Growers with small, steep or wet fields need to spray where a tractor sinks or crushes the crop. A contractor with one helper drives from plot to plot, refills with mixed chemical at the field edge, changes the battery and flies again, dozens of times a day. They need a battery-powered crop-spraying quadcopter that goes in a van between jobs.

One person in gloves must pack it, refill it and change its battery without tools. The tank must come out for rinsing. The machine works in its own spray mist, in dust and mud, at 0 to 40 °C, and is washed down daily. The pilot must be able to tell nose from tail at a distance. It must take the flat-fan tips that farmers already stock.

The maker is a mid-sized farm-equipment firm with its own assembly, electronics and test field. Its suppliers cover machining, casting, forging, sheet metal, tube work, plastics, rubber, composites, circuit boards, motors and finishing.

| Target or limit | Value |
|---|---|
| Volume | 5,000 a year |
| Liquid payload | 8 litres, 8 kg |
| Take-off mass, full | under 25 kg (licence class) |
| Hover with full tank, one charge | at least 7 min |
| Full thrust | at least 1.6 × take-off weight |
| Spray rate | at least 1.6 l/min |
| Swath | at least 3 m |
| Plan size, rotors turning | within 2.2 × 2.0 m |
| Packed | within 1.1 × 0.9 × 0.65 m high |
| Filler opening | at least 90 mm clear |
| Nozzle tips | ISO 8169, 15 mm flange |

The designer's answer:

**What has to be lifted**

The licence class leaves 17 kg for the dry machine once 8 kg of liquid is aboard. I budget 16.8 kg, so 24.8 kg or 243 N at take-off and 61 N per rotor in hover. For control in gusts I size each rotor and its arm for 120 N.

Rotor diameter comes first, because it sets the power. At the plan limit I could have four 1.0 m discs, but their centres would be 1.0 m apart fore and aft and the tips would touch. With 600 mm rotors, hover power rises by the ratio of diameters, and a 490 Wh battery would last under 7 minutes. I choose 838 mm, with 970 mm between front and rear axes, which leaves about 130 mm between tips. Hover then takes an estimated 3.2 kW, or 62 A at 51.8 V.

A rotor needs 2.3 N m at 2,500 rpm. A flat outrunner with a 100 × 10 mm stator gives 2.6 N m continuously and 5 N m at peak, so it drives the propeller directly, without a gearbox. Full thrust needs 2.3 × 120/61 = 4.5 N m. At 84 rpm a volt, 3,700 rpm takes 44 V of the pack's nominal 51.8 V. Two 12 × 24 × 6 bearings carry the shaft; the lower one takes the thrust through a circlip.

**Getting two metres into a van**

Removable arms would mean breaking four power connectors and four chemical hoses at each move. Arms that fold down don't fit: the rear hinge is 343 mm above the ground and its rotor is 528 mm out. So the arms fold sideways along the body, the rear pair forwards through 135° and the front pair backwards through 122°.

I put the front pins 77 mm higher than the rear ones. Even so, with upright pins the top of a rear propeller clamp would stay at 461 mm and strike the front tube, whose underside is near 417 mm. I therefore lean the pins, about 5° at the rear and 8° at the front. The rear clamp then drops to about 379 mm where it crosses. Folded front arms lie in upper forks and rear arms in lower forks, between rubber bumpers. The blades pivot on their bolts and lie back beside the arms.

Each arm turns on an 8 mm shoulder screw in lined bushes. A channel-shaped lever and a link press it against its stop with 600 N. The link is a differential screw, M6 against M5, so one turn changes its length by 1.0 − 0.8 = 0.2 mm, fine enough to set the preload. The shut lever stands about 7° past centre, and a nylon catch holds its tip. A magnet in the lever and a reed sensor in the tube report the lock.

**The load path from rotor to beams**

The arms are bought carbon tubes, 36 mm outside and 1.5 mm thick. Where a rear tube leaves its root, full thrust bends it with 120 × 0.456 = 55 N m. Over a section modulus of 1,346 mm³ that is 41 MPa. At the back of the rear hinge seat the moment is 120 × 0.554 = 66 N m, and the lower pair of its M5 screws sees about 760 N each.

The centre is two box beams, 25.4 × 38.1 × 1.6 mm, between a cast nose frame and a cast tail frame. A stack of carbon plates would be light, but it would need separate corner blocks for the slanted hinges and separate boxes for the boards. At 5,000 a year, and 20,000 for pieces that occur once per arm, A380 die casting gives the hinge face, beam spigot and electronics bay in one piece. A 3.5 mm rib runs from behind each hinge to the spigot, so that the arm can't prise the corner open. Hinge seats, arm roots, levers, motor mounts, controller cases, stator carriers and rotor caps are also die-cast, with draft, and machined only where they fit something.

A blade pulls with about 3 kN at full speed. Its eye is solid, 34 mm across and 6.4 mm thick on a 13 mm bush. That leaves some 126 mm² beside the hole, or 24 MPa on average; the peak at the hole's edge and its fatigue in damp nylon have still to be worked out and spin-tested. The blades are glass-filled nylon, gated at the root so that the fibres lie along them. Two stamped aluminium plates hold them.

**Liquid and battery**

The tank and battery both drop in from above between the beams. The tank is rotomoulded HDPE, which keeps a 3 mm wall even round the hollow handle and the slanted neck. Its upper part holds about 3 litres and its sump about 6, so 8 litres leave some air. The outlet plugs into a coupling on the pump deck and seals over ±6 mm of height. The battery slides down two rails that locate it, so that its plug carries no load, and a sprung latch holds it.

Two bought diaphragm pumps of 1.5 l/min each feed four nozzles, one under each rotor, where the downwash carries the spray into the crop. Four 110-01 tips pass 4 × 0.45 = 1.8 l/min at 4 bar. Each nozzle has a solenoid valve that shuts without power. Covers, shells, valve bodies and brackets are injection moulded: ASA where sunlight falls, filled nylon for brackets, acetal for the valve. The landing gear is bent aluminium tube on a 440 mm track, with rubber feet.

**Wires and hoses**

Power goes from the battery socket to a board in the tail. It feeds the rear arms directly and the front arms through the hollow beams. Arm wires run inside the tubes, with their folding slack in the end frames. The 8 mm hoses run outside in clamped bands, where a leak is seen and can't fill an arm. Each speed controller sits in a finned case under its arm, with a red lamp at the front or a green one at the rear. The speed controllers have a CAN bus to themselves; radars, battery and spray board share another. The compass sits in the front of the nose hump, 130 mm from the power leads.

**Building and servicing**

Beams and end frames go together first, then hinge seats, rails and forks. The electronics come up from below on their shells, followed by the legs and the pump deck. Each arm arrives complete with motor, nozzle, controller and harness; it is pinned and its link is set. Covers, propellers, tank and battery follow. In the field the tank and battery lift out by hand, and the nozzle caps come off with an 80° turn.

**Check against the brief**

- Payload: met; there is room for about 9 litres.
- Take-off mass: missed, on present estimates. The budget gives 24.8 kg, but the pieces and wires add up to about 19.2 kg dry, or 27.2 kg full. More than 27.2 − 25 = 2.2 kg must come out before licensing, castings first, with their walls worked out anew against the arm loads. If that isn't enough, will the buyer take a smaller fill or a heavier licence class?
- Hover: missed at the present mass, on estimates. 490 Wh / 3.2 kW is 9.2 minutes; at 27.2 kg it is about 8. With the usual fifth of the charge kept back that is 7.4 and 6.4 minutes, the latter a miss, so the mass must come down. At 25 kg about 7.3 minutes are left, to be tested in flight.
- Thrust: to be tested. The motors' torque allows 480 N, 1.8 times the weight even at 27.2 kg, but scaled up from hover that takes about 170 A, and the battery's protection module is rated for 150 A. The 1.6 times asked for takes about 4 × 36 = 144 A at 27.2 kg, and the pack must hold its voltage there. The flight board must read the pack's draw over the battery's bus and cap it at 148 A from the first flight on, because a module that cuts out drops the craft. That leaves 148 − 144 = 4 A for the pumps and electronics, which take about 2 A. But the current rises as the pack sags: below 144 × 51.8/146 = 51 V the thrust is missed. At 25 kg it takes about 127 A and 45 V is enough, one more reason to shed the mass.
- Spray rate: met, 1.8 l/min. Swath: to be tested in flight.
- Plan size: met, 1.99 × 1.81 m over the discs.
- Packed size: met, about 0.95 × 0.78 × 0.58 m with the blades laid back.
- Packing by hand: missed as drawn. No tool is needed, but the rear clamp passes at about 379 mm and the lamp lens under the open front arm hangs to about 368 mm. The clamp's tilt and its bolt head add about 4 + 3 mm, so 379 + 7 − 368 = 18 mm of overlap must be removed before release. The rear pins must lean further, by an angle to be worked out with the lower forks and the front legs, which the folded spray valves then nearly touch.
- Refilling, tank removal and battery change by hand: to be tested in gloves; the layout needs no tool. Wear of plug, latch and outlet seal over dozens of changes a day is also untested.
- Filler: met, 101 mm inside the strainer. Tips: met, the cap's bore is 16.3 mm for their 15 mm flange.
- Nose from tail at a distance: to be tested; red lamps mark the nose and green ones the tail.
- Spray, dust, washing and temperature: to be tested.
- Volume: the moulds, dies and blanking tools suit 5,000 a year; not costed.

The tank lies ahead of the middle, so a front arm draws 17.5 A in hover against 13.5 A at the rear. That puts a front motor near 2.5 N m at 24.8 kg and 2.7 at 27.2 kg, above its continuous 2.6. The lighter castings must bring it back under, and if a heat run at 40 °C still fails, the stator must grow. The frame corners may see about 100 MPa at full thrust, which needs a fatigue test. The antennas stand only 19 mm outside the front discs, a gap to be worked out with the arms flexing. The arms have no fuses of their own, because a blown one would drop the craft. Three two-way sockets on the power board are told apart only by colour and need different keys. Securing the tank is missed: it has no latch, and only its weight and the grip of its outlet seal hold it down. Before release it needs one that a gloved hand can open and that holds a full tank even upside down. Where the latch can bear on the tank, clear of the neck, the handle and the folded arms, has to be worked out. Four changes are not in the model yet: it still has the heavy castings and the rear pins' present lean, and it lacks the tank latch and the socket keys.

design.py (build123d, millimetres) builds the pieces and their assembly, and ends with product, the parts list, where each made piece names the folder of its shop programs. Its other words: bodies: what moves as one, the first standing still; joins: how the copies of a body hold; joints: a tree, each at 0 in the pose drawn; flexible: thin and springy; stops: copies that meet at the end of a range; loops: pins that close a linkage; order: each copy with the way it comes from, and how far; show: about six seconds of the product at work; set: formed after fitting; beside: lies by the product; bends: pressed aside as the other moves; limbs: a latch, tab or flap that bends as part of its piece; carries: the load of its use; yearly: how many are made in a year; spec: the ratings, loads, sizes and flows of such a product; drives: what moves each axis; tools: tool points with their payload; balances: it walks, flies, swims or balances; harnesses: wires and cables with their ends, holds and runs, cut to length. Part 1 of 4:

FILE: design.py
"""Crop-spraying quadcopter with four folding arms, an 8 litre tank and a drop-in battery. The nose points to +y."""

import functools
import math
from collections import defaultdict, namedtuple

from build123d import *


X, Y, Z = Vector(1, 0, 0), Vector(0, 1, 0), Vector(0, 0, 1)
BOTH = (1, -1)
PITCH = {2.5: 0.45, 3: 0.5, 4: 0.7, 5: 0.8, 6: 1, 10: 1, 12: 1}  # ISO 261; M10 and M12 are fine
WALL = 2  # covers and shells

# Arms: the right-hand fold pin, heading from +x, lean of the pin about the arm, length to the rotor, fold
Arm = namedtuple("Arm", "pin heading roll length fold band")
REAR = Arm((215, -97, 343), -45, -3.5, 528, 135, 168)
FRONT = Arm((207, 238, 420), 35, 7, 418, 122, 150)
DIHEDRAL = 4
TUBE_D, TUBE_WALL = 36, 1.5
# Rotors: arm, side, hand (1 is anticlockwise), angle of the clamp, lag of the two blades
ROTORS = {"front right": (FRONT, 1, 1, 52, (2, -1)), "front left": (FRONT, -1, -1, 66, (2, 4)),
          "rear left": (REAR, -1, 1, 66, (1, 0)), "rear right": (REAR, 1, -1, 38, (-2, 5))}

# Fold and lock: x along the arm from the fold pin, y toward the side that it folds to
FOLD_PIN, LEVER_PIN, LUG_PIN = Vector(0, 16), Vector(19, -31), Vector(36, -32)
SEAT_BACK, SEAT_FACE, STOP_X = -26, -21, 27
FOLD_D, LEVER_D, SHOULDER = 8, 6, 50  # shoulder screws, ISO 7379 form
CHEEK_IN, CHEEK_OUT = 20, SHOULDER / 2 + 0.2  # the nuts draw the cheeks in before they reach the shoulders
FOLD_BUSH_D, FOLD_BUSH_H, FOLD_FLANGE = 10, 7.5, 1  # ISO 3547
EAR_OUT, EAR_IN = CHEEK_IN - FOLD_FLANGE, 12.4
SEAT_SCREWS = [(y, z) for y in (-22, 7) for z in (-13, 13)]
CABLE_Y, CABLE_WAY, CABLE_DEPTH = -8, 19, 17  # drilled on through the frame's rib
SENSOR_X, SENSOR_D, SENSOR_LENGTH, MAGNET_X = 66, 6, 38, 81  # the sensor lies in the tube, under the magnet in the lever's tip
MAGNET_D, MAGNET_H = 8, 5  # closes the sensor only when the lever is past centre
SENSOR_Y = TUBE_WALL + 0.1 - (TUBE_D - SENSOR_D) / 2
TUBE_START, ROOT_END, ROOT_RIVET, PAWL_RIVET = 32, 72, 54, 110
RIVET_SEAT, RIVET_GRIP = 21.5, 5.3
SOCKET_D, LUG_OUT = 43, 10
EYE_BOLT, INNER_EYE, OUTER_EYE = 20, 5, 6  # DIN 444, M5 and M6
LEVER_LENGTH, LEVER_CRANK, LEVER_SHUT, LEVER_RIM, LEVER_BACK, LEVER_WALL = 100, 70, 4, 6, 12, 3
LEVER_SIDE = [(-7, -19.6), (24, -19.6), (56, -10), (LEVER_LENGTH, -10), (LEVER_LENGTH, 10), (56, 10), (24, 19.6), (-7, 19.6)]
LINK_PIN, LEVER_TIP = (LEVER_PIN + Vector(p).rotate(Axis.Z, LEVER_SHUT) for p in ((LEVER_CRANK, 0), (LEVER_LENGTH, -LEVER_BACK)))
LINK_SPAN, LINK_FLATS, LINK_END, LINK_LENGTH = (LINK_PIN - LUG_PIN).length, 9.525, 12, 29  # 3/8 inch hexagon
STOCK = 0.3  # on cast faces that are machined

# End frames: origin on the middle of the wall toward the tank, y away from the tank
End = namedtuple("End", "place arm depth shell_screws cover_screws towers")
TAIL = End(Location((0, -72, 320), (0, 0, 180)), REAR, 68, ((120, 6.5), (75, 61.5)), ((138, 30), (100, 59)), (20, 14))
NOSE = End(Location((0, 215, 394)), FRONT, 126, ((120, 6.5), (50, 119.5)), ((122, 70), (74, 117)), (24, 4))
FRAME_HEIGHT, FRAME_WALL, CORNER_WALL, FRAME_RIM = 48, 3, 6.5, 12
PLUG_RIM = 9  # the tail frame's rim over the beams' plugs, which a tool must reach
TIE_X, TIE_T, TIE_FILLET = 166, 3.5, 1.5  # the rib inside each hinge's corner
SHELL_DEPTH, WELL_DEPTH, WELL_BACK = 8, 54, 14
CAMERA_SCREW, CAMERA_SIZE = 13, (70, 30, 30)
BOARD_Z, BOARD_T = 0, 1.6
# Boards: length, width, middle, the screws' hole and places
Board = namedtuple("Board", "length width middle hole screws")
POWER_BOARD = Board(200, 36, 23, 2.7, [(x, y) for x in (-95, -40, 40, 95) for y in (-12, 12)])
SPRAY_BOARD = Board(200, 44, 30, 2.7, [(x, y) for x in (-95, -40, 40, 95) for y in (-17, 17)])
FLIGHT_BOARD = Board(120, 40, 78, 4, [(x, y) for x in (-55, 55) for y in (-15, 15)])
ESC_BOARD = Board(164, 44, -98, 3.2, [(x, y) for x in (-58, 42) for y in (-17.5, 17.5)])
DAMPER_LIP, EYELET_HEAD = 1.5, 0.3  # the flight board floats on silicone
DAMPER_H = BOARD_T + 2 * DAMPER_LIP
GROMMET_AT = (-85, 72)

# Side beams: 1 x 1.5 inch box
BEAM_X, BEAM_W, BEAM_H, BEAM_WALL = 156, 25.4, 38.1, 1.6
BEAM_FROM, BEAM_TO = (end.place.position + Z * FRAME_HEIGHT / 2 for end in (TAIL, NOSE))
BEAM_LENGTH, BEAM_WAY = (BEAM_TO - BEAM_FROM).length, (BEAM_TO - BEAM_FROM).normalized()
BEAM_SLOPE = BEAM_WAY.get_angle(Y)
SPIGOT_LENGTH, SPIGOT_FLOOR, SPIGOT_WALL, FEEDER_Z = 79, 5.5, 6.5, 8
LEG_STATION, LEG_SCREWS, LEG_FLANGE = 30, (58, 72), 4
SPIGOT_SCREWS, LIMITER_D, LIMITER_HEAD = (LEG_STATION - 2, *LEG_SCREWS), 8, 1  # all three clamp metal on metal, the leg's two through steel sleeves
BRACKET_BOLT, BRACKET_DROP = 16, 5  # half the pitch of a rail's or holder's bolts, and their drop under the beam's middle
BATTERY_Y, UPPER_HOLDER_Y, TANK_Y = -26, 48, 124
RAIL_TOP, RAIL_WALL, HOLDER_FOOT, HOLDER_HALF = 24, 2.5, 4, 10
RAIL_FOOT, RAIL_PLAY = -100, 0.4  # the battery's rails
TAB_STATION, TAB_T = 74, RIVET_GRIP - BEAM_WALL

# Landing gear
LEG_D, LEG_WALL, LEG_BEND, LEG_RAKE, LEG_SPLAY, TRACK = 22.225, 1.2, 46, 32, 10.5, 440
FOOT_D, FOOT_LENGTH = 32, 44
LEG_GAP, LEG_SOCKET, LEG_BOLT = 18, 58, 44  # from the beam down the leg: tube's end, socket's mouth, cross bolt
BRACE_D, BRACE_WALL, BRACE_BEND, BRACE_Z, BRACE_BAR = 15.875, 1, 40, 160, 50
CLAMP_WALL, CLAMP_GAP, BRACE_START = 2.5, 0.4, 20
CLAMP_BOLTS = [(0, -17.5), (25.5, 20), (-9, 27)]
DECK_T, DECK_BOLT, BRACE_SLEEVE = 1.9, 84, 14.1
DECK_Z = BRACE_Z + BRACE_D / 2 + DECK_T
RADOME_D, RADOME_H, RADOME_SCREW, RADAR_SCREW = 72, 112, 41, 24

# Spray system on the deck, about the tank's outlet
METER_Y, PUMP_X, PORT_Z = -72, 78, 24
COUPLING_SCREWS = [(-12, 35), (12, 35)]
METER_SCREWS = [(-14, METER_Y - 25), (14, METER_Y - 25)]
PUMP_SCREWS = [(0, 22), (0, 78)]
PUMP_PORTS = (-10, 10)
HOSE_D, MAIN_HOSE_D = 8, 12

# Tank: faces as a point and an outward normal
TANK_WALL, OUTLET_D, OUTLET_Z = 3, 32, 228
SHOULDER_Z = BEAM_FROM.Z + (TANK_Y - BEAM_FROM.Y) * BEAM_WAY.Z / BEAM_WAY.Y + BEAM_H / 2 / BEAM_WAY.Y
TANK_TOP = [((178, 0, 0), (1, 0.03, 0)), ((0, 87, 0), (0, 1, 0)), ((162, 87, 0), (1, 1, 0)), ((0, 87, 473), (0, 0.04, 1)),
            ((178, 0, 470), (0.4, 0.03, 1)), ((162, 0, SHOULDER_Z), (1, 0.04, -1))]
TANK_SUMP = [((132, 0, 0), (1, 0.02, 0)), ((0, 85, 0), (0, 1, 0)), ((0, 0, 465), (0, 0, 1)), ((30, 0, 244), (0.36, 0.02, -1)),
             ((0, 30, 244), (0, 0.5, -1)), ((0, 0, 244), (0, 0.02, -1))]
TANK_RIB = [((138, 0, 0), (1, 0.03, 0)), ((0, 21, 0), (0, 1, 0)), ((0, 0, 450), (0, 0, 1)), ((138, 0, 345), (1, 0.03, -0.5)),
            ((0, 0, 305), (0, 0, -1))]
NECK = Plane((-140, 0, 535), x_dir=Y, z_dir=Z.rotate(Axis.Y, -22))
NECK_D, COLLAR_D, COLLAR_H, COLLAR_LIP = 112, 123, 24, 2
THREAD_ROOT, THREAD_DEPTH, THREAD_LEAD, THREAD_FOOT = 118.4, 2, 6, -12  # two turns for the filler cap
STRAINER_D, STRAINER_DEPTH = 105, 62
GRIP_D, GRIP_PATH = 26, [(-55, 463), (-26, 525), (90, 525), (137, 460)]  # 35 of room under it for a gloved hand
DIMPLE_X, DIMPLE_Z = 95, 440

# Battery: heights above the floor
BATTERY_FOOT, BATTERY_FLOOR, BATTERY_TOP, CASE_DRAFT = 224, 240, 412, 0.6
BATTERY_SEAM = BEAM_FROM.Z + (BATTERY_Y - BEAM_FROM.Y) * BEAM_WAY.Z / BEAM_WAY.Y - BRACKET_DROP + RAIL_TOP + WALL
BATTERY_PLAN = [(131, -41), (131, -21), (136, -20), (136, 20), (131, 21), (131, 41)]
LID_PLAN = [(45, -92), (69, -44), (138, -44), (138, 44)]
HANDLE_SCREW, HANDLE_RISE = 104, 22
GAUGE_Y, PLUG_Y, LATCH_SCREW = -34, -69, (8, -83)
PLUG_SIZE, SOCKET_TOP, SOCKET_PLAY, SOCKET_SCREW = (56, 10), 53, 0.8, 36  # the socket's sprung contacts follow the blades
SHEET_T, SHEET_SQUEEZE = 2, 0.3  # cut gaskets are drawn free and sit squeezed

# Covers, in their end frames
TAIL_FACES = [((0, 0, 48), (0, -1, 0.03)), ((188, 0, 0), (1, 0, 0.03)), ((0, 85, 0), (0, 1, 0.03)), ((62, 85, 0), (0.05, 1, 0.03)),
              ((174, 79, 0), (1, 0.9, 0.06)), ((176, 0, 48), (0.8, -1, 0.04)), ((0, 8, 98), (0, 0.28, 1)), ((0, 56, 84), (0, 0.62, 1)),
              ((72, 8, 98), (0.09, 0.33, 1)), ((172, 8, 88), (0.55, 0.3, 1)), ((0, 0, -30), (0, 0, -1))]
TAIL_NOTCH = [(-78, -8), (78, -8), (47, 57), (-47, 57)]
NOTCH_FLOOR, LATCH_WELL, LATCH_WELL_Z = 1.5, [(-18, 40.5), (18, 40.5), (18, 60), (-18, 60)], 23  # the notch's floor keeps spray off the power board
STATUS_Z, STATUS_SIZE = 53, (42, 10)
NOSE_FACES = [((0, 28, 48), (0, -1, 0.03)), ((0, 140, 20), (0, 1, 0.2)), ((160, 60, 20), (0.82, 0.57, 0.05)), ((160, 0, 48), (1, 0, 0.05)),
              ((0, 34, 113), (0, 0.52, 1)), ((102, 34, 113), (0.7, 0.45, 1)), ((0, 0, -10), (0, 0, -1))]
HUMP_FACES = [((0, 24, 48), (0, -1, 0.03)), ((0, 148, 20), (0, 1, 0.15)), ((42, 30, 108), (1, 0.1, 0.3)), ((0, 30, 116), (0, 0.02, 1)),
              ((32, 30, 116), (0.8, 0.09, 1)), ((0, 0, -10), (0, 0, -1))]
ANTENNA_AT, PEDESTAL_TOP, PEDESTAL_COLLAR, ANTENNA_D, ANTENNA_H = (147, 36), 98, 9, 40, 35
PEDESTAL_FOOT = [(108, 1), (176, 1), (191, 18), (191, 52), (166, 76), (108, 76)]
PEDESTAL_HEAD = [(120, 9), (164, 9), (175, 22), (175, 48), (160, 63), (120, 63)]
NOSE_SKIRT, SEAT_ROOM, BULKHEAD_HALF, BULKHEAD_SCREW = 20, 57, 105, (70, 6.5)
UP_RADAR_Y, UP_RADAR_Z, UP_RADAR_SCREW = 80, 103, 32

# Arm tip: origin where the rotor's axis meets the tube's, x along the tube
POD_PLAN = [(84, -15), (84, 15), (32, 61), (-30, 61), (-61, 30), (-61, -30), (-30, -61), (32, -61)]
POD_ROUND = [14, 14, 50, 45, 20, 20, 45, 50]
POD_FLOOR, MOUNT_DECK = -30, 3
MOTOR_SEAT = Pos(0, 0, 23) * Rot(0, DIHEDRAL, 0)
TUBE_END, MOUNT_MOUTH, MOUNT_RIVET, OUTER_BAND = -62, -106, -86, -122
POD_SCREWS = [(62, 0), (-22, 45), (-22, -45)]
ESC_FROM, ESC_TO, ESC_HALF, ESC_DEPTH, FIN_H = -184, -12, 27, 21, 5
ESC_TOP = POD_FLOOR - WALL
ESC_BOARD_Z, HEAT_PAD_T = ESC_TOP - 15, 2  # 4 stay free under the board for the plugs' tails
ESC_SCREWS = [(x, y) for x in (-20, -38) for y in (-31, 31)]
LID_SCREWS = [(-150, -31), (-150, 31)]
ESC_WINDOW, CHIMNEY = [(-50, -19), (-17.5, -19), (-17.5, 19), (-50, 19)], 7
LAMP_X, BOND_LINE = -172, 0.1
STALK_X, STALK_SCREW, STALK_LENGTH, NOZZLE_OFFSET = 4, 18, 83, 20
VALVE_LENGTH, VALVE_D, PORT_DROP, PORT_REACH, PLUNGER_STROKE = 72, 16, 38, 14, 1.5
BAYONET_Z, BAYONET_R, BAYONET_HALF, BAYONET_TURN = 6, 10.2, 2.5, 80
BLEED_Z, BLEED_SEAT, BLEED_THREAD = -19, 11, 6
BAND_HALF, BAND_SCREW, HOSE_OFFSET = 5, 23.5, 32.5

# Motor: heights above the mount's deck
MOTOR_D, RING_D, RING_BORE, STATOR_D, STATOR_BORE = 112, 108, 105, 100, 72
STATOR_Z, STACK, RING_Z, CAP_Z, HUB_Z = 8, 10, 3, 23, 39
SLOTS, POLES = 36, 42
SHAFT_D, BEARING_D, BEARING_W, BEARING_Z = 12, 24, 6, (3, 18)  # 6901
CARRIER_H, BEARING_SEAT = BEARING_Z[1] + BEARING_W, BEARING_D + 0.02  # G7: the outer rings slide, so that the wave washer preloads the pair
GROOVE_D, GROOVE_W, CIRCLIP_T = 11.5, 1.1, 1  # DIN 471
SHAFT_SEAT, CAP_BORE = SHAFT_D + 0.005, SHAFT_D + 0.04  # k5, and play for retaining compound
SHAFT_HEAD, SHAFT_HEAD_H = 15, 4
WAVE_T = 1  # wave washers are drawn as flat rings of their fitted height
MOTOR_SCREW_R, LEAD_R, HUB_SCREW_R = 25, 24.5, 12
TRIM_R, TRIM_Z = 49, 28.6  # the four screws by whose lengths the bell is balanced

# Propeller: rows of radius, leading edge, trailing edge, thickness, angle
PROP_D, BLADE_BOLT, PLATE_T, BLADE_ROOT, BLADE_WASHER, BUSH_D, BUSH_H = 838, 41, 3.04, 6.4, 2.4, 13, 12
BLADE_Z, BLADE_SPRING = BLADE_WASHER + BLADE_ROOT / 2, BUSH_H - BLADE_ROOT - 2 * BLADE_WASHER
BLADE_SWING = (-106, 126)  # back against the hub plate, forward against the top plate
EYE_D, CAMBER, SHANK_END = 34, 0.03, 100  # the blunt shank has become the aerofoil at that radius
# The sections are stiff enough in damp nylon to give 125 N at 3700 rpm, with the tip untwisted by under 2 degrees
BLADE_ROWS = [(BLADE_BOLT, 16.7, 16.7, 6.1, 0), (48, 17.3, 17.3, 6.1, 0), (58, 20, 21, 6.2, 3), (72, 25, 30, 6.2, 12), (94, 31, 43, 6.2, 19), (120, 31, 50, 6.1, 17), (150, 31, 48, 5.8, 15),
              (190, 29, 41, 5.3, 12.5), (240, 26, 33, 4.7, 10.5), (300, 23, 26, 3.9, 8.5), (360, 20, 21, 3, 7.5), (PROP_D / 2, 17, 17, 2, 6.5)]


# ---------------------------------------------------------------- sketches and features

def tan(degrees):
    return math.tan(math.radians(degrees))


def point(frame, *p):
    """Where a point of a frame lies."""
    return (frame * Pos(Vector(*p))).position


def way(frame, direction):
    """Where a direction of a frame points."""
    return point(frame, direction) - frame.position


def facing(at, out):
    return Plane(Vector(at), z_dir=Vector(out)).location


def rect(x0, x1, y0, y1):
    return [(x0, y0), (x1, y0), (x1, y1), (x0, y1)]


def mirrored(half):
    """An outline or pattern from its right half."""
    return [*half, *[(-x, y) for x, y in reversed(half)]]


def circle_of(radius, count, start=0):
    return [tuple(Vector(radius, 0).rotate(Axis.Z, start + 360 * k / count))[:2] for k in range(count)]


def each(value, count):
    return list(value) if isinstance(value, (list, tuple)) else [value] * count


def shrunk(corners, by):
    """An anticlockwise outline with its sides moved in, all alike or each by its own amount."""
    p, by, out = [Vector(c) for c in corners], each(by, len(corners)), []
    for k, here in enumerate(p):
        a, b = Z.cross((here - p[k - 1]).normalized()), Z.cross((p[(k + 1) % len(p)] - here).normalized())
        turn = a.cross(b).Z
        out.append((here.X + (by[k - 1] * b.Y - by[k] * a.Y) / turn, here.Y + (by[k] * a.X - by[k - 1] * b.X) / turn))
    return out


def outline(corners, radius=0, inset=0):
    """A polygon with rounded corners, moved in by inset."""
    p, arcs = [Vector(c) for c in shrunk(corners, inset)], []
    for k, (here, r) in enumerate(zip(p, each(radius, len(p)))):
        a, b = (p[k - 1] - here).normalized(), (p[(k + 1) % len(p)] - here).normalized()
        r = r and max(r - min(each(inset, 1)) * math.copysign(1, b.cross(a).Z), 0.3)
        half = math.radians(a.get_angle(b)) / 2
        arcs.append((here + a * r / math.tan(half), here + (a + b).normalized() * (r / math.sin(half) - r), here + b * r / math.tan(half)))
    edges = []
    for k, arc in enumerate(arcs):
        edges.append(Edge.make_line(arcs[k - 1][2], arc[0]))
        if (arc[2] - arc[0]).length > 1e-6:
            edges.append(Edge.make_three_point_arc(*arc))
    return Face(Wire(edges))


def pad(corners, radius, z0, z1, draft=0, on=Plane.XY, inset=0, mode=Mode.ADD):
    """Extrudes an outline from z0 to z1; with draft it narrows toward z1."""
    start = on.offset(z0) * outline(corners, radius, inset)
    if not draft:
        return extrude(start, abs(z1 - z0), dir=on.z_dir * math.copysign(1, z1 - z0), mode=mode)
    return loft([start, on.offset(z1) * outline(corners, radius, inset + abs(z1 - z0) * tan(draft))], ruled=True, mode=mode)


def boss(at, along, d, height, draft=0, mode=Mode.ADD):
    """A round boss, d across at its root."""
    root = Plane(Vector(at), z_dir=Vector(along))
    solid = Solid.make_cone(d / 2, d / 2 - height * tan(draft), height, root) if draft else Solid.make_cylinder(d / 2, height, root)
    return add(solid, mode=mode)


def bore(at, along, d, depth, draft=0):
    """A cored hole, d across at its mouth."""
    return boss(at, along, d, depth, draft, Mode.SUBTRACT)


def turned(profile, on=Plane.XY, mode=Mode.ADD):
    """Revolves a profile of (radius, height) about a plane's normal."""
    section = Face(Wire.make_polygon([on.from_local_coords((r, 0, z)) for r, z in profile]))
    return revolve(section, Axis(on.origin, on.z_dir), mode=mode)


Hole = namedtuple("Hole", "at along d depth kind", defaults=["plain"])  # plain, tapped or reamed; depth at full size


def drill(holes):
    for at, along, d, depth, kind in holes:
        core, deep = (d - PITCH[d], depth + 2 * PITCH[d]) if kind == "tapped" else (d, depth)
        steps = [(d / 2, depth), (core / 2, depth)] if kind == "tapped" else []
        turned([(0, -1), (d / 2, -1), *steps, (core / 2, deep), (0, deep + 0.3 * core)], Plane(Vector(at), z_dir=Vector(along)), Mode.SUBTRACT)


def faceted(faces, radius, inset=0, fore_and_aft=False, extra=()):
    """A body bounded by flat faces and their mirror images, with every edge blended."""
    planes = {(x * p[0], y * p[1], p[2], x * n[0], y * n[1], n[2]) for p, n in faces for x in BOTH for y in (BOTH if fore_and_aft else (1,))}
    with BuildPart(mode=Mode.PRIVATE) as body:
        Box(1500, 1500, 1500)
        for row in [*sorted(planes), *[(*p, *n) for p, n in extra]]:
            split(bisect_by=Plane(row[:3], z_dir=row[3:]).offset(-radius), keep=Keep.BOTTOM)
        offset(amount=radius - inset, kind=Kind.ARC)
    return body.part


# ---------------------------------------------------------------- frames of reference

def hinge_frame(arm, side):
    along = Vector(1, 0, tan(DIHEDRAL)).normalized().rotate(Axis.Z, arm.heading)
    level = Z.cross(along).normalized() * -math.copysign(1, arm.heading)
    across = (level + (Z - along * along.Z).normalized() * tan(arm.roll)).normalized()
    along, across, pin = (Vector(side * v.X, v.Y, v.Z) for v in (along, across, Vector(arm.pin)))
    return Plane(pin - across * FOLD_PIN.Y, x_dir=along, z_dir=along.cross(across)).location


def tube_frame(arm, side):
    """On the hinge's origin, x along the tube, y level."""
    hinge = hinge_frame(arm, side)
    along = way(hinge, X)
    return Plane(hinge.position, x_dir=along, z_dir=Z - along * along.Z).location


def beam_frame(side):
    """At the beam's rear end, y along it."""
    return Pos(BEAM_FROM + X * side * BEAM_X) * Rot(BEAM_SLOPE, 0, 0)


def beam_station(end, distance):
    return distance if end is TAIL else BEAM_LENGTH - distance


def bracket_z(y):
    """Height of the two bolts of a rail or holder."""
    return BEAM_FROM.Z + (y - BEAM_FROM.Y) * tan(BEAM_SLOPE) - BRACKET_DROP


def leg_line(end, side):
    """Where a leg's axis meets the beam's underside, and where it meets the skid's."""
    _, y, z = point(beam_frame(side), 0, beam_station(end, LEG_STATION), -BEAM_H / 2)
    rake, splay = ((z - FOOT_D / 2) * tan(angle) for angle in (LEG_RAKE, LEG_SPLAY))
    return Vector(side * (TRACK / 2 - splay), y, z), Vector(side * TRACK / 2, y + (-rake if end is TAIL else rake), FOOT_D / 2)


def leg_frame(end, side):
    """At the leg's top, z down the leg, x across the craft."""
    top, heel = leg_line(end, side)
    down = (heel - top).normalized()
    return Plane(top, x_dir=down.cross(Y), z_dir=down).location


def brace_root(end, side):
    top, heel = leg_line(end, side)
    return heel + (top - heel) * ((BRACE_Z - heel.Z) / (top.Z - heel.Z))


BRACE_CROSS = (brace_root(TAIL, 1) + brace_root(NOSE, -1)) / 2
BRACE_REACH = brace_root(NOSE, 1) - BRACE_CROSS
DECK_BOLTS = [(x * DECK_BOLT, y * DECK_BOLT * BRACE_REACH.Y / BRACE_REACH.X) for x in BOTH for y in BOTH]


def clamp_frame(end, side):
    """Where a brace meets a leg: x up the leg, the brace in the xy plane."""
    up, brace = -way(leg_frame(end, side), Z), BRACE_CROSS - brace_root(end, side)
    return Plane(brace_root(end, side), x_dir=up, z_dir=up.cross(brace)).location


BRACE_ANGLE = way(clamp_frame(NOSE, 1), X).get_angle(-BRACE_REACH)


# ---------------------------------------------------------------- centre frame

def frame_plan(end):
    """An end frame's lower rim. Its two slanted walls stand square to the arms."""
    hinge = end.place.inverse() * hinge_frame(end.arm, -1 if end is TAIL else 1)
    on, normal = point(hinge, SEAT_BACK, 0, 0), way(hinge, X)
    return mirrored([((on.dot(normal) - y * normal.Y) / normal.X, y) for y in (0, end.depth)])


def frame_form(end, share=0, tank_wall=FRAME_WALL):
    """The frame's outside, or the surface that lies that share of the way through its walls."""
    walls, drafts = (CORNER_WALL, FRAME_WALL, CORNER_WALL, tank_wall), (DIHEDRAL, 1, DIHEDRAL, 1)
    levels = (-share, FRAME_HEIGHT - share * FRAME_WALL)
    rims = [Plane.XY.offset(z) * outline(shrunk(frame_plan(end), [share * w + z * tan(a) for w, a in zip(walls, drafts)]), 6 - 4.5 * share) for z in levels]
    return loft(rims, ruled=True, mode=Mode.PRIVATE)


def frame_window(end):
    far = end.depth - FRAME_RIM
    return mirrored([(126, PLUG_RIM), (126, far - 16), (84, far)] if end is TAIL else [(150, FRAME_RIM), (150, 44), (112, 56), (62, far)])


def tower_tops(end):
    """Where a cover's posts stand on the frame."""
    return [Vector(side * x, y, FRAME_HEIGHT + rise) for (x, y), rise in zip(end.cover_screws, end.towers) for side in BOTH]


def spigot_frame(end, side):
    """Where a beam meets the frame: x across, y into the beam, z square to the beam."""
    beam = end.place.inverse() * beam_frame(side) * Pos(0, beam_station(end, 0), 0)
    return beam if end is TAIL else beam * Rot(0, 0, 180)


def spigot_section(end, side, height, inset, start, stop):
    """A level of the spigot, parallel to the beam's floor; its ends stand above one another."""
    place = spigot_frame(end, side)
    lean = (height + BEAM_H / 2) * way(place, Y).Z / way(place, Z).Z
    half = BEAM_W / 2 - BEAM_WALL - 0.1 - inset
    return Plane(place).offset(height) * outline(rect(-half, half, start + height * way(place, Y).Z / way(place, Z).Z, stop + lean - inset))


def tie_plane(end, side):
    """On the frame's lower rim behind a spigot's outer wall, x toward the middle of the hinge's screws."""
    head = point(end.place.inverse() * hinge_frame(end.arm, side), SEAT_BACK - CORNER_WALL, CABLE_Y, 0)
    foot = Vector(math.copysign(TIE_X, head.X), SPIGOT_WALL)
    return Plane(foot, x_dir=Vector(head.X, head.Y) - foot, z_dir=Z)


def frame_holes(end):
    back, holes = end.place.inverse(), []
    for side in BOTH:
        hinge, spigot = back * hinge_frame(end.arm, side), spigot_frame(end, side)
        holes += [Hole(point(hinge, SEAT_BACK, y, z), -way(hinge, X), 5, CORNER_WALL + 1.6, "tapped") for y, z in SEAT_SCREWS]
        holes += [Hole(point(hinge, SEAT_BACK, CABLE_Y, 0), -way(hinge, X), CABLE_WAY, CABLE_DEPTH)]
        holes += [Hole(point(spigot, 0, 2, FEEDER_Z), -way(spigot, Y), 14, 12)]
        holes += [Hole(point(spigot, 0, s, BEAM_WALL - BEAM_H / 2), way(spigot, Z), 5, SPIGOT_FLOOR + 2, "tapped") for s in SPIGOT_SCREWS]
        if end is TAIL:
            holes += [Hole(point(back, side * (BEAM_X + BEAM_W / 2), BATTERY_Y + k * BRACKET_BOLT, bracket_z(BATTERY_Y)), X * side, 4.5, BEAM_W) for k in BOTH]
        else:
            holes += [Hole((side * BULKHEAD_SCREW[0], BULKHEAD_SCREW[1], FRAME_HEIGHT), -Z, 2.4, 8)]
    return holes + [Hole((x, y, 0), Z, 3, 8, "tapped") for x, y in mirrored(end.shell_screws)]


def end_frame(end, raw):
    """Crossbeam and electronics bay in one die casting, with a spigot for each side beam"""
    floor, roof = BEAM_WALL - BEAM_H / 2, BEAM_H / 2 - BEAM_WALL - 0.2
    with BuildPart() as frame:
        add(frame_form(end))
        for side in BOTH:
            with BuildPart():
                loft([spigot_section(end, side, z, inset, -2, SPIGOT_LENGTH) for z, inset in ((floor, 0), (roof, 0.5))], ruled=True)
                loft([spigot_section(end, side, z, inset, -5, SPIGOT_LENGTH + 9) for z, inset in ((floor + SPIGOT_FLOOR, 3.4), (roof + 1, 2.6))], ruled=True, mode=Mode.SUBTRACT)
        add(frame_form(end, 1), mode=Mode.SUBTRACT)
        with BuildPart():  # the wall that takes an arm's moment round the corner into the beam
            for side in BOTH:
                pad(rect(*sorted((side * end.shell_screws[0][0], side * 240)), 1, 2 * SPIGOT_WALL), 0, 0, FRAME_HEIGHT - 1, -1)
            add(frame_form(end, 0.5), mode=Mode.INTERSECT)
            add(frame_form(end, 1, SPIGOT_WALL), mode=Mode.SUBTRACT)
        with BuildPart():  # a rib ties each hinge to its spigot, so that the arm can't prise the corner open
            for side in BOTH:
                pad(rect(-TIE_T, end.depth, -TIE_T / 2, TIE_T / 2), 0, 0, FRAME_HEIGHT - 1, -1, on=tie_plane(end, side))
            add(frame_form(end, 0.5), mode=Mode.INTERSECT)
        fillet(frame.edges(Select.NEW).filter_by(lambda edge: edge.length > FRAME_HEIGHT - 2 * FRAME_WALL), TIE_FILLET)
        for top in tower_tops(end):
            boss(top, -Z, 12.6, top.Z - FRAME_HEIGHT + 1, -1.5)
            bore(top - Z * FRAME_WALL, -Z, 8.8, top.Z - FRAME_HEIGHT, -1.5)
            bore(top, -Z, 4.5, FRAME_WALL, -2)
        pad(frame_window(end), 6, FRAME_HEIGHT - FRAME_WALL - 1, FRAME_HEIGHT + 1, 3, mode=Mode.SUBTRACT)
        for x, y in mirrored(end.shell_screws):
            boss((x, y, 0), Z, 6.4, FRAME_HEIGHT - 1, -0.6)
            wall = 2 if y < end.depth / 2 else end.depth - 2
            pad(rect(x - 3.1, x + 3.1, min(y, wall), max(y, wall)), 0, 0, FRAME_HEIGHT - 1, -0.6)
        if not raw:
            drill(frame_holes(end))
    return frame.part


def make_tail_frame(raw=False):
    return end_frame(TAIL, raw)


def make_nose_frame(raw=False):
    return end_frame(NOSE, raw)


def beam_holes():
    back = beam_frame(0).inverse()
    bolts = [point(back, BEAM_W / 2, y + k * BRACKET_BOLT, bracket_z(y)) for y in (BATTERY_Y, UPPER_HOLDER_Y, TANK_Y) for k in BOTH]
    legs = [(0, beam_station(end, s), -BEAM_H / 2) for end in (TAIL, NOSE) for s in SPIGOT_SCREWS]
    tab = Hole((0, TAB_STATION, BEAM_H / 2), -Z, 4.1, 3)
    return [Hole(at, -X, 4.5, BEAM_W + 1) for at in bolts] + [Hole(at, -X, 6.4, 3) for at in bolts[2:]] + [Hole(at, Z, 5.5, 3) for at in legs] + [tab]


def make_side_beam():
    with BuildPart() as beam:
        with BuildSketch(Plane.XZ.offset(20)):
            Rectangle(BEAM_W, BEAM_H)
            Rectangle(BEAM_W - 2 * BEAM_WALL, BEAM_H - 2 * BEAM_WALL, mode=Mode.SUBTRACT)
        extrude(amount=-BEAM_LENGTH - 40)
        upright = Y.rotate(Axis.X, -BEAM_SLOPE)
        split(bisect_by=Plane((0, 0, 0), z_dir=upright), keep=Keep.TOP)
        split(bisect_by=Plane((0, BEAM_LENGTH, 0), z_dir=upright), keep=Keep.BOTTOM)
        drill(beam_holes())
    return beam.part


def shell_form(end, inset=0):
    """A shallow tray with the camera's post hanging from it."""
    y = end.depth - WELL_BACK
    with BuildPart(mode=Mode.PRIVATE) as tray:
        pad(frame_plan(end), 6, inset, inset - SHELL_DEPTH, 6, inset=inset * (1 - tan(6)))
        pad(rect(-23, 23, y - 10, y + 10), 5, -4, inset - WELL_DEPTH, 2, inset=inset)
    return tray.part


def lower_shell(end, boards):
    floor, y_well = WALL - SHELL_DEPTH, end.depth - WELL_BACK
    with BuildPart() as shell:
        add(shell_form(end))
        add(shell_form(end, WALL), mode=Mode.SUBTRACT)
        for x, y in mirrored(end.shell_screws):
            boss((x, y, floor - 0.5), Z, 8.4, 0.5 - floor, 1)
            bore((x, y, 0), -Z, 3.6, SHELL_DEPTH, 0.7)
        for board in boards:
            for x, y in board.screws:
                boss((x, y + board.middle, floor - 0.5), Z, 5.2, BOARD_Z + 0.5 - floor, 1)
                bore((x, y + board.middle, BOARD_Z), -Z, 1.75, 6)
        for x, y in mirrored(end.cover_screws):  # drains, and the driver's way to the cover's screws
            bore((x, y, floor + 0.1), -Z, 9, 3, 2)
        for x, d in ((-CAMERA_SCREW, 3.4), (0, 11), (CAMERA_SCREW, 3.4)):
            bore((x, y_well, WALL - WELL_DEPTH), -Z, d, WALL)
        pad(rect(6, 10, y_well + 4, y_well + 12), 0, -WELL_DEPTH, WALL + 2 - WELL_DEPTH, 3, mode=Mode.SUBTRACT)  # the post's drain
        if end is NOSE:
            bore((*GROMMET_AT, floor), -Z, 20, WALL)
    return shell.part


def make_tail_shell():
    return lower_shell(TAIL, [POWER_BOARD])


def make_nose_shell():
    return lower_shell(NOSE, [SPRAY_BOARD, FLIGHT_BOARD])


def cover_bosses(end, form):
    """Posts from a cover's roof down to the frame."""
    with BuildPart(mode=Mode.PRIVATE) as posts:
        for foot in tower_tops(end):
            roof = min(p.Z for p, _ in form(WALL).find_intersection_points(Axis(foot, Z)) if p.Z > FRAME_HEIGHT)
            boss(foot, Z, 8.4, 40, -1)
            bore(foot, Z, 3.4, roof - foot.Z - 1, 0.5)
        add(form(0.75 * WALL), mode=Mode.INTERSECT)
    return posts.part


@functools.cache
def tail_form(inset=0):
    with BuildPart(mode=Mode.PRIVATE) as form:
        add(faceted(TAIL_FACES, 8, inset))
        pad(TAIL_NOTCH, 6, FRAME_HEIGHT + NOTCH_FLOOR * (1 - inset / WALL), 110, -1, inset=-0.1 - inset, mode=Mode.SUBTRACT)  # room for the battery's nose
    return form.part


def tail_cutaway():
    """What the tail cover leaves free: the frame and the two hinge seats."""
    with BuildPart(mode=Mode.PRIVATE) as room:
        pad(rect(-250, 250, -50, 150), 0, -60, 0)
        pad(rect(-250, 250, -50, 64), 0, -1, FRAME_HEIGHT, 3)
        for side in BOTH:
            pad(rect(*sorted((side * 170, side * 240)), -40, 71), 0, -1, SEAT_ROOM - 4, 3)
    return room.part


STATUS_FACE = Plane((0, TAIL_FACES[2][0][1] - STATUS_Z * TAIL_FACES[2][1][2], STATUS_Z), x_dir=X, z_dir=TAIL_FACES[2][1])
STATUS_SLOT = rect(-STATUS_SIZE[0] / 2, STATUS_SIZE[0] / 2, -STATUS_SIZE[1] / 2, STATUS_SIZE[1] / 2)


def latch_well(grow=0):
    """The pocket for the battery's latch. It is open at the back, where it drains into the camera's post."""
    with BuildPart(mode=Mode.PRIVATE) as well:
        pad(LATCH_WELL, 2, FRAME_HEIGHT + NOTCH_FLOOR, LATCH_WELL_Z - grow, 1, inset=-grow)
        split(bisect_by=Plane((0, TAIL.depth - FRAME_RIM - grow / 4, FRAME_HEIGHT), z_dir=(0, 1, -tan(3))), keep=Keep.BOTTOM)
    return well.part


def make_tail_cover():
    with BuildPart() as cover:
        add(tail_form())
        add(tail_form(WALL), mode=Mode.SUBTRACT)
        add(tail_cutaway(), mode=Mode.SUBTRACT)
        add(cover_bosses(TAIL, tail_form))
        add(latch_well(NOTCH_FLOOR))
        add(latch_well(), mode=Mode.SUBTRACT)
        pad(SOCKET_PLAN, 2, FRAME_HEIGHT - 1, FRAME_HEIGHT + NOTCH_FLOOR + 1, on=Plane((0, SOCKET_Y, 0)), inset=-3.6, mode=Mode.SUBTRACT)
        pad(STATUS_SLOT, 3, -WALL - 0.5, 1, -3, on=STATUS_FACE, mode=Mode.SUBTRACT)
        pad([(-33, -9), (33, -9), (24, 9), (-24, 9)], 3, -0.7, 2, -40, on=STATUS_FACE, mode=Mode.SUBTRACT)  # the lamp's surround
    return cover.part


@functools.cache
def nose_form(inset=0):
    with BuildPart(mode=Mode.PRIVATE) as form:
        levels = [(PEDESTAL_FOOT, 10, 30, inset - 1), (PEDESTAL_FOOT, 10, 62, inset), (PEDESTAL_HEAD, 20, PEDESTAL_TOP - PEDESTAL_COLLAR - inset, 0.7 * inset)]
        loft([Plane.XY.offset(z) * outline(corners, r, i) for corners, r, z, i in levels], ruled=True)
        boss((*ANTENNA_AT, PEDESTAL_TOP - inset), -Z, ANTENNA_D + 11 - 2 * inset, PEDESTAL_COLLAR + 1, -3)
        mirror(about=Plane.YZ)
        add(faceted(NOSE_FACES, 5, inset))
        add(faceted(HUMP_FACES, 7, inset))
    return form.part


def nose_cutaway():
    """What the nose cover leaves free: the frame, the hinge seats and the bulkhead."""
    with BuildPart(mode=Mode.PRIVATE) as room:
        pad(rect(-250, 250, -50, 200), 0, -60, NOSE_SKIRT)
        pad(rect(-250, 250, -50, 82), 0, NOSE_SKIRT - 1, FRAME_HEIGHT, 3)
        for side in BOTH:
            pad(rect(*sorted((side * 146, side * 240)), -40, 80), 0, FRAME_HEIGHT - 1, SEAT_ROOM, 3)
        pad(rect(-BULKHEAD_HALF - 2, BULKHEAD_HALF + 2, -20, 36), 0, FRAME_HEIGHT - 1, 104, 1)
    return room.part


def make_nose_cover():
    with BuildPart() as cover:
        add(nose_form())
        add(nose_form(WALL), mode=Mode.SUBTRACT)
        add(nose_cutaway(), mode=Mode.SUBTRACT)
        add(cover_bosses(NOSE, nose_form))
        for side in BOTH:
            bore((side * ANTENNA_AT[0], ANTENNA_AT[1], PEDESTAL_TOP - WALL), Z, 12.4, WALL)
            boss((0, UP_RADAR_Y + side * UP_RADAR_SCREW, UP_RADAR_Z), Z, 6, 10.6 - 0.6 * side, -1)
            bore((0, UP_RADAR_Y + side * UP_RADAR_SCREW, UP_RADAR_Z), Z, 2.3, 9)
    return cover.part


def make_nose_bulkhead():
    """The black panel that shuts the nose cover toward the tank."""
    section = [(1, 0), (13.6, 0), (30, 55.5), (27.9, 55.5), (12.1, WALL), (1.1, WALL)]
    with BuildPart() as panel:
        pad(section, 0, -BULKHEAD_HALF - 2, BULKHEAD_HALF + 2, on=Plane.YZ)
        pad(rect(-BULKHEAD_HALF - 1.5, BULKHEAD_HALF + 1.5, -10, 50), 0, 0, 60, 1, mode=Mode.INTERSECT)
        for x, y in mirrored([BULKHEAD_SCREW]):
            bore((x, y, 0), Z, 3.2, WALL)
    return panel.part


def make_guide_rail():
    """A channel on the beam's inner face for a rib of the tank: z off the beam, y up"""
    with BuildPart() as rail:
        pad(rect(-24.5, 24.5, -8, RAIL_TOP), 1, 0, 9.8, 0.6)
        pad([(-21.6, -30), (21.6, -30), (21.6, RAIL_TOP - 6), (23.2, RAIL_TOP + 2), (-23.2, RAIL_TOP + 2), (-21.6, RAIL_TOP - 6)], 0, RAIL_WALL, 11, -1, mode=Mode.SUBTRACT)
        for k in BOTH:
            bore((k * BRACKET_BOLT, 0, 0), Z, 4.5, RAIL_WALL)
    return rail.part


def holder_frame(y, side):
    return Pos(side * (BEAM_X + BEAM_W / 2), y, bracket_z(y)) * Rot(0, 0, 90 - 90 * side)


def rail_frame(y, side):
    return holder_frame(y, side) * Plane((-BEAM_W, 0, 0), x_dir=-Y, z_dir=-X).location


def tab_frame(side):
    """On the beam's top, at the rivet of a battery rail's tab."""
    return beam_frame(side) * Pos(0, TAB_STATION, BEAM_H / 2)


def tab_holes(side):
    tab = rail_frame(BATTERY_Y, side).inverse() * tab_frame(side)
    return [Hole(point(tab, 0, 0, TAB_T), -way(tab, Z), 4.2, TAB_T + 1)]


def rail_section(height, flare=0):
    """The battery rail at one height, where it follows the case's rib and draft."""
    taper, (tip, _), (crest, half) = (RAIL_TOP + WALL - height) * tan(CASE_DRAFT), BATTERY_PLAN[4], BATTERY_PLAN[3]
    tip, crest = (BEAM_X - BEAM_W / 2 - x + taper for x in (tip + RAIL_PLAY + flare, crest))
    flank, outside = half + RAIL_PLAY + flare - 0.82 * taper, half + 3.4 - 0.82 * taper
    return Plane.XZ.offset(-height) * outline(mirrored([(outside + 0.2, 0), (outside, tip), (flank + 0.9, tip), (flank, crest), (flank - 0.1, RAIL_WALL)]))


def make_right_battery_rail(raw=False):
    """A long channel that holds the battery square, so that its plug carries no load: z off the beam, y up."""
    tab = rail_frame(BATTERY_Y, 1).inverse() * tab_frame(1)
    on = Plane((tab.position.X, tab.position.Y, 0), x_dir=-way(tab, Y), z_dir=Z)
    with BuildPart() as rail:
        loft([rail_section(RAIL_FOOT), rail_section(RAIL_TOP - 8), rail_section(RAIL_TOP, 1.4)], ruled=True)
        pad(rect(-40, 40, RAIL_FOOT, RAIL_TOP), 0, 0, 15, 0.6, mode=Mode.INTERSECT)
        pad([(-7, -3), (8, -18), (11.5, -18), (11.5, TAB_T + 0.15), (-7, TAB_T + 0.15)], 0, 0, RAIL_WALL, on=on)
        pad(rect(-7, 7, 0, TAB_T + 0.15), 0, 0, -BEAM_W / 2 - 6, 0.55, on=on)
        for k in BOTH:
            bore((k * BRACKET_BOLT, 0, 0), Z, 4.2, RAIL_WALL)
        if not raw:
            drill(tab_holes(1))
    return rail.part


def make_left_battery_rail(raw=False):
    with BuildPart() as rail:
        add(mirror(make_right_battery_rail(raw), Plane.YZ, mode=Mode.PRIVATE))
    return rail.part


FORK_GAP, PRONG_T, BUMPER_X = TUBE_D / 2 + 2.6, 3.4, 8


def fork_centre(arm, y):
    folded = hinge_frame(arm, 1) * Pos(FOLD_PIN) * Rot(0, 0, arm.fold) * Pos(-FOLD_PIN)
    along = way(folded, X)
    x, _, z = folded.position + along * ((y - folded.position.Y) / along.Y) - holder_frame(y, 1).position
    return x + 2.45 - HOLDER_HALF * max(abs(along.X) - tan(1), 0), z


def holder_holes(arm, y):
    (x, z), prong = fork_centre(arm, y), FORK_GAP + PRONG_T
    return [*[Hole((HOLDER_FOOT, k * BRACKET_BOLT, 0), -X, 4.5, HOLDER_FOOT + 1) for k in BOTH], *[Hole((x + BUMPER_X, 0, z + k * prong), Z * -k, 4, PRONG_T + 1) for k in BOTH]]


def arm_holder(arm, y, raw):
    """A ribbed strut from the beam to a fork that takes the folded arm behind two rubber bumpers."""
    (x, z), gap, prong = fork_centre(arm, y), FORK_GAP, FORK_GAP + PRONG_T
    strut = [(0, -12), (HOLDER_FOOT + 4, -12), (x - 20, z - prong), (x + 14, z - prong), (x + 14, z + prong), (x - 18, z + prong), (HOLDER_FOOT + 4, 22), (0, 22)]
    fork = rect(x - gap, x + 60, z - gap, z + gap)
    with BuildPart() as holder:
        pad(strut, [0, 3, 8, 1.5, 1.5, 8, 3, 0], 0, HOLDER_HALF, 1, on=Plane.XZ)
        with BuildPart(mode=Mode.SUBTRACT):  # pockets between the rim and the ribs
            pad(shrunk(strut, [2.5] * 7 + [HOLDER_FOOT]), 1.5, 1.3, HOLDER_HALF + 1, -1, on=Plane.XZ)
            pad(fork, gap - 0.1, 1, HOLDER_HALF + 2, 1, on=Plane.XZ, inset=-2.8, mode=Mode.SUBTRACT)
            pad(rect(x - 13, x + 60, z - 60, z + 60), 0, 1, HOLDER_HALF + 2, 1, on=Plane.XZ, mode=Mode.SUBTRACT)
            for share in (0.28, 0.5):
                pad(rect(share * x - 1, share * x + 1, -150, 150), 0, 1, HOLDER_HALF + 2, 1, on=Plane.XZ, mode=Mode.SUBTRACT)
        pad(fork, gap - 0.1, 0, HOLDER_HALF + 1, -1, on=Plane.XZ, mode=Mode.SUBTRACT)
        pad(rect(0, HOLDER_FOOT + 0.1, -9, 12), 0, 0, BRACKET_BOLT + 7, 0.5, on=Plane.XZ)
        mirror(about=Plane.XZ)
        if not raw:
            drill(holder_holes(arm, y))
    return holder.part


def make_upper_holder(raw=False):
    return arm_holder(FRONT, UPPER_HOLDER_Y, raw)


def make_lower_holder(raw=False):
    return arm_holder(REAR, TANK_Y, raw)


# ---------------------------------------------------------------- landing gear

def bent_tube(corners, d, wall, radius, holes):
    with BuildPart() as tube:
        with BuildLine() as path:
            FilletPolyline(*corners, radius=radius)
        with BuildSketch(Plane(Vector(corners[0]), z_dir=Vector(corners[1]) - Vector(corners[0]))):
            Circle(d / 2)
            Circle(d / 2 - wall, mode=Mode.SUBTRACT)
        sweep(path=path.wire())
        drill(holes)
    return tube.part


def skid_frame(side):
    """At the skid's rear heel: x along the skid, the legs in the xy plane."""
    top, heel = leg_line(TAIL, side)
    return Plane(heel, x_dir=Y, z_dir=Y.cross(top - heel)).location


def leg_corners(down=LEG_GAP):
    back = skid_frame(1).inverse()
    corners = [point(leg_frame(TAIL, 1), 0, 0, down), leg_line(TAIL, 1)[1], leg_line(NOSE, 1)[1], point(leg_frame(NOSE, 1), 0, 0, down)]
    return [tuple(point(back, c))[:2] for c in corners]


LEG_HOLES = [Hole((*leg_corners(LEG_BOLT)[k], LEG_D / 2), -Z, 4.2, LEG_D + 1) for k in (0, -1)]
BRACE_CORNERS = mirrored([(BRACE_REACH.X * share, BRACE_REACH.Y * share) for share in (1 - BRACE_START / BRACE_REACH.length, BRACE_BAR / BRACE_REACH.Y)])
BRACE_HOLES = [Hole((x, y, BRACE_D / 2), -Z, d, depth) for d, depth in ((4.2, BRACE_D + 1), (6.4, 3)) for x, y in DECK_BOLTS if y > 0]


def make_leg_frame():
    return bent_tube(leg_corners(), LEG_D, LEG_WALL, LEG_BEND, LEG_HOLES)


def make_brace():
    return bent_tube(BRACE_CORNERS, BRACE_D, BRACE_WALL, BRACE_BEND, BRACE_HOLES)


SOCKET_FLAT = 14.5
SOCKET_BOLT = Hole((SOCKET_FLAT, 0, LEG_BOLT), -X, 4.2, 2 * SOCKET_FLAT + 1)


def socket_flange(end, side):
    """The beam's underside as the socket sees it: y from the frame along the beam, z into the beam."""
    return Plane(leg_frame(end, side).inverse() * end.place * spigot_frame(end, side) * Pos(0, 0, -BEAM_H / 2))


def socket_holes(end, side):
    flange = socket_flange(end, side)
    return [SOCKET_BOLT, *[Hole(flange.from_local_coords((0, s, 0)), -flange.z_dir, LIMITER_D, LEG_FLANGE + 1) for s in LEG_SCREWS]]

def leg_socket(end, side, raw):
    flange = socket_flange(end, side)
    x, y, _ = flange.to_local_coords(Vector())
    reach, half, r = 2 - SOCKET_FLAT / flange.z_dir.Z, SOCKET_FLAT + 2.5, LEG_D / 2 + 0.05
    plan = [(x - half, y - reach), (x + half, y - reach), (x + half, y + 14), (BEAM_W / 2, SPIGOT_LENGTH + 1), (-BEAM_W / 2, SPIGOT_LENGTH + 1), (x - half, y + 14)]
    with BuildPart() as socket:
        pad(rect(-SOCKET_FLAT, SOCKET_FLAT, -SOCKET_FLAT, SOCKET_FLAT), 12.5, LEG_SOCKET, -30, -0.6, inset=(LEG_SOCKET - LEG_BOLT + 2) * tan(0.6))
        split(bisect_by=flange.offset(-1), keep=Keep.BOTTOM)
        loft([flange * outline(plan, 8), Pos(Z * -LEG_FLANGE / flange.z_dir.Z) * (flange * outline(plan, 8, 0.2))], ruled=True)
        turned([(0, -30), (r + 1.4, -30), (r + 0.6, LEG_GAP - 3), (7, LEG_GAP - 3), (7, LEG_GAP), (r, LEG_GAP), (r + 0.36, LEG_SOCKET - 1), (r + 0.9, LEG_SOCKET), (0, LEG_SOCKET)],
               mode=Mode.SUBTRACT)
        if not raw:
            drill(socket_holes(end, side))
    return socket.part


def make_rear_right_socket(raw=False):
    return leg_socket(TAIL, 1, raw)


def make_rear_left_socket(raw=False):
    return leg_socket(TAIL, -1, raw)


def make_front_right_socket(raw=False):
    return leg_socket(NOSE, 1, raw)


def make_front_left_socket(raw=False):
    return leg_socket(NOSE, -1, raw)


def clamp_tubes(grow, past=0):
    """The leg and the end of the brace, as a clamp sees them."""
    brace = X.rotate(Axis.Z, BRACE_ANGLE)
    with BuildPart(mode=Mode.PRIVATE) as tubes:
        boss((-16 - past, 0, 0), X, LEG_D + 2 * grow, 48 + 2 * past)
        boss((0, 0, 0), brace, BRACE_D + 2 * grow, 48 + past)
    return tubes.part


CLAMP_PLAN = [(-15, -13), (-5, -23), (5, -23), (31, -13), (31, 22), *[tuple(Vector(46, k * 12).rotate(Axis.Z, BRACE_ANGLE))[:2] for k in (-1, 1)], (-15, 31)]
CLAMP_EAR = 4.4


def make_upper_brace_clamp():
    with BuildPart() as half:
        add(clamp_tubes(CLAMP_WALL, 2))
        pad(rect(-30, 60, -30, 60), 0, 0, CLAMP_EAR)
        pad(CLAMP_PLAN, 3, CLAMP_GAP, 20, 1.5, inset=-1, mode=Mode.INTERSECT)
        add(clamp_tubes(0, 10), mode=Mode.SUBTRACT)
        for x, y in CLAMP_BOLTS:
            bore((x, y, 0), Z, 3.5, CLAMP_EAR + 1, 0.6)
    return half.part


def make_lower_brace_clamp():
    with BuildPart() as half:
        add(mirror(make_upper_brace_clamp(), Plane.XY, mode=Mode.PRIVATE))
    return half.part


def make_foot():
    r, half = FOOT_D / 2, FOOT_LENGTH / 2
    with BuildPart() as foot:
        turned([(LEG_D / 2, -half), (r - 2, -half), (r, 3 - half), (r, -3), (r - 1, -2), (r - 1, 2), (r, 3), (r, half - 3), (r - 2, half), (LEG_D / 2, half)])
    return foot.part


OUTLET_Y = TANK_Y - BRACE_CROSS.Y  # the tank's outlet on the deck
DECK_PLAN = mirrored([(40, -78), (DECK_BOLT - 12, -DECK_BOLTS[0][1] - 10), (DECK_BOLT + 12, -DECK_BOLTS[0][1] - 10), (DECK_BOLT + 12, DECK_BOLTS[0][1] + 10),
                      (DECK_BOLT - 12, DECK_BOLTS[0][1] + 10), (40, 78)])
DECK_ROUND = 8
RADAR_LEAD, DECK_TIE = (-14, -12), (26, 70)
DECK_HOLES = [*[(x, y, 4.5) for x, y in DECK_BOLTS], *[(x, y, 3.4) for x, y in circle_of(RADOME_SCREW, 4, 45) + circle_of(RADAR_SCREW, 2)],
              *[(x, y + OUTLET_Y, 4.5) for x, y in COUPLING_SCREWS + METER_SCREWS],
              *[(side * PUMP_X + x, y + METER_Y + OUTLET_Y, 4.5) for x, y in PUMP_SCREWS for side in BOTH],
              (*RADAR_LEAD, 14), (*DECK_TIE, 6), *[(side * 70, y, 30) for side in BOTH for y in (-58, 10)]]


def make_pump_deck():
    with BuildPart() as deck:
        pad(DECK_PLAN, DECK_ROUND, 0, DECK_T)
        for x, y, d in DECK_HOLES:
            bore((x, y, 0), Z, d, DECK_T)
    return deck.part


def radome_form(inset=0):
    with BuildPart(mode=Mode.PRIVATE) as cup:
        boss((0, 0, inset), -Z, RADOME_D + 2 - 2 * inset, RADOME_H, 1)
        fillet(cup.edges().sort_by(Axis.Z)[0], 10 - inset)
    return cup.part


def make_radome():
    with BuildPart() as radome:
        add(radome_form())
        for x, y in circle_of(RADOME_SCREW, 4, 45):
            boss((x, y, 0), -Z, 6.6, 10, 1)
            pad(rect(RADOME_D / 2 - 2, RADOME_SCREW, -1.5, 1.5), 0, 0, -10, 1, on=Plane((0, 0, 0), x_dir=(x, y, 0), z_dir=Z))
            bore((x, y, 0), -Z, 2.3, 8.5)
        add(radome_form(WALL), mode=Mode.SUBTRACT)
    return radome.part


# ---------------------------------------------------------------- fold and lock

SEAT_HOLES = [Hole(FOLD_PIN + Z * CHEEK_OUT, -Z, FOLD_D, 2 * CHEEK_OUT + 2, "reamed"), *[Hole(LEVER_PIN + Z * k * CHEEK_OUT, Z * -k, LEVER_D, 8, "reamed") for k in BOTH]]
SEAT_SIDES, SEAT_BEVEL = (-38, 26), 3
CHEEK_PLAN = [(SEAT_FACE - 1, SEAT_SIDES[0] + 0.1), (25, -36.8), (STOP_X, -24), (STOP_X, -2), (19, 17), (6, 25), (SEAT_FACE - 1, SEAT_SIDES[1] - 0.1)]


def cast_plates(plan, radius, root, tip, inner, outer):
    """Two plates, mirrored in z, that thicken by their draft from x = tip back to x = root."""
    grow = abs(tip - root) * tan(0.8)
    with BuildPart(mode=Mode.PRIVATE) as plates:
        pad(plan, radius, inner - 2, outer + 2)
        with BuildSketch(Plane.XZ):
            Polygon(*[(root, inner - grow), (tip, inner), (tip, outer), (root, outer + grow)][::1 if tip > root else -1], align=None)
        extrude(amount=60, both=True, mode=Mode.INTERSECT)
        mirror(about=Plane.XY)
    return plates.part


def make_hinge_seat(raw=False):
    bevel = [(SEAT_FACE, SEAT_SIDES[1] - SEAT_BEVEL), (SEAT_FACE, SEAT_SIDES[1]), (SEAT_FACE - SEAT_BEVEL, SEAT_SIDES[1])]
    with BuildPart() as seat:
        pad(rect(*SEAT_SIDES, -CHEEK_OUT - 1.2, CHEEK_OUT + 1.2), 0, SEAT_BACK, SEAT_FACE, 1, on=Plane.YZ)
        add(cast_plates(CHEEK_PLAN, [0, 5, 0, 0, 10, 8, 0], SEAT_FACE - 1, STOP_X, CHEEK_IN, CHEEK_OUT + STOCK))
        pad(bevel, 0, -EAR_OUT - 0.3, EAR_OUT + 0.3, mode=Mode.SUBTRACT)  # room for the ears of the folded arm
        for y, z, d in [(CABLE_Y, 0, CABLE_WAY), *[(y, z, 5.5) for y, z in SEAT_SCREWS]]:
            bore((SEAT_BACK, y, z), X, d, SEAT_FACE - SEAT_BACK, -2)
        if not raw:
            for z0, z1, x in ((-CHEEK_IN, CHEEK_IN, SEAT_FACE), (CHEEK_OUT, 40, SEAT_FACE + 2), (-40, -CHEEK_OUT, SEAT_FACE + 2)):
                pad(rect(x, 40, -50, 50), 0, z0, z1, mode=Mode.SUBTRACT)
            drill(SEAT_HOLES)
    return seat.part


ROOT_SIDES = (-22, 26)
ROOT_HOLES = [Hole(FOLD_PIN + Z * EAR_OUT, -Z, FOLD_BUSH_D, 2 * EAR_OUT + 2, "reamed"), Hole(LUG_PIN + Z * (LUG_OUT + 0.5), -Z, INNER_EYE, 2 * LUG_OUT + 3, "reamed"),
              Hole((ROOT_RIVET, SOCKET_D / 2, 0), -Y, 4.1, 6)]


def make_arm_root(raw=False):
    ear = [(-9, 8), (STOP_X + 1, -18), (STOP_X + 1, 25.6), (-8, 24.8)]
    lug = [(STOP_X, -38.3), (42, -37.8), (42.5, -19), (STOP_X, -18)]
    with BuildPart() as root:
        pad(rect(*ROOT_SIDES, -CHEEK_OUT, CHEEK_OUT), 4, STOP_X, STOP_X + 4, 2, on=Plane.YZ)
        boss((STOP_X + 1, 0, 0), X, SOCKET_D + 0.6, ROOT_END - STOP_X - 1, 0.8)
        add(cast_plates(ear, [9, 0, 0, 8], STOP_X + 1, -10, EAR_IN, EAR_OUT + STOCK))
        add(cast_plates(lug, [0, 5, 0, 0], STOP_X, 43, INNER_EYE / 2 + 1, LUG_OUT))
        turned([(0, STOP_X), (12.6, STOP_X), (13, TUBE_START), (TUBE_D / 2 + 0.05, TUBE_START), (TUBE_D / 2 + 0.45, ROOT_END - 0.6), (TUBE_D / 2 + 1, ROOT_END), (0, ROOT_END)],
               Plane.YZ, Mode.SUBTRACT)
        if not raw:
            for k in BOTH:
                pad(rect(-20, STOP_X, -19, 40), 0, k * EAR_OUT, k * 30, mode=Mode.SUBTRACT)
            drill(ROOT_HOLES)
    return root.part


LEVER_HOLES = [Hole((0, 0, 20), -Z, LEVER_D, 41, "reamed"), Hole((LEVER_CRANK, 0, 10), -Z, OUTER_EYE, 22, "reamed")]
LEVER_REST = -LEVER_BACK - RIVET_SEAT - LEVER_TIP.Y  # the floor of the notch that lies on the catch's foot


def lever_form(inset=0):
    return pad(LEVER_SIDE, [4, 20, 20, 3.5, 3.5, 20, 20, 4], -LEVER_RIM - inset, LEVER_BACK - inset, 1, on=Plane.XZ, inset=inset, mode=Mode.PRIVATE)


def lever_notch():
    return pad(rect(LEVER_LENGTH - 6, LEVER_LENGTH + 2, -6.5, 6.5), 0, -LEVER_RIM - 1, -LEVER_REST, 2, on=Plane.XZ, mode=Mode.PRIVATE)


def make_lock_lever(raw=False):
    """A channel over the link. Shut, it stands 7 degrees past centre, and its tip lies under the catch."""
    with BuildPart() as lever:
        add(lever_form())
        add(lever_form(LEVER_WALL), mode=Mode.SUBTRACT)
        add(lever_notch(), mode=Mode.SUBTRACT)
        if not raw:
            drill(LEVER_HOLES)
    return lever.part


PAWL_X, PAWL_T, PAWL_HALF, PAWL_BARB, PAWL_SWING = LEVER_TIP.X + 0.1, 1.6, 6, 1.7, 7
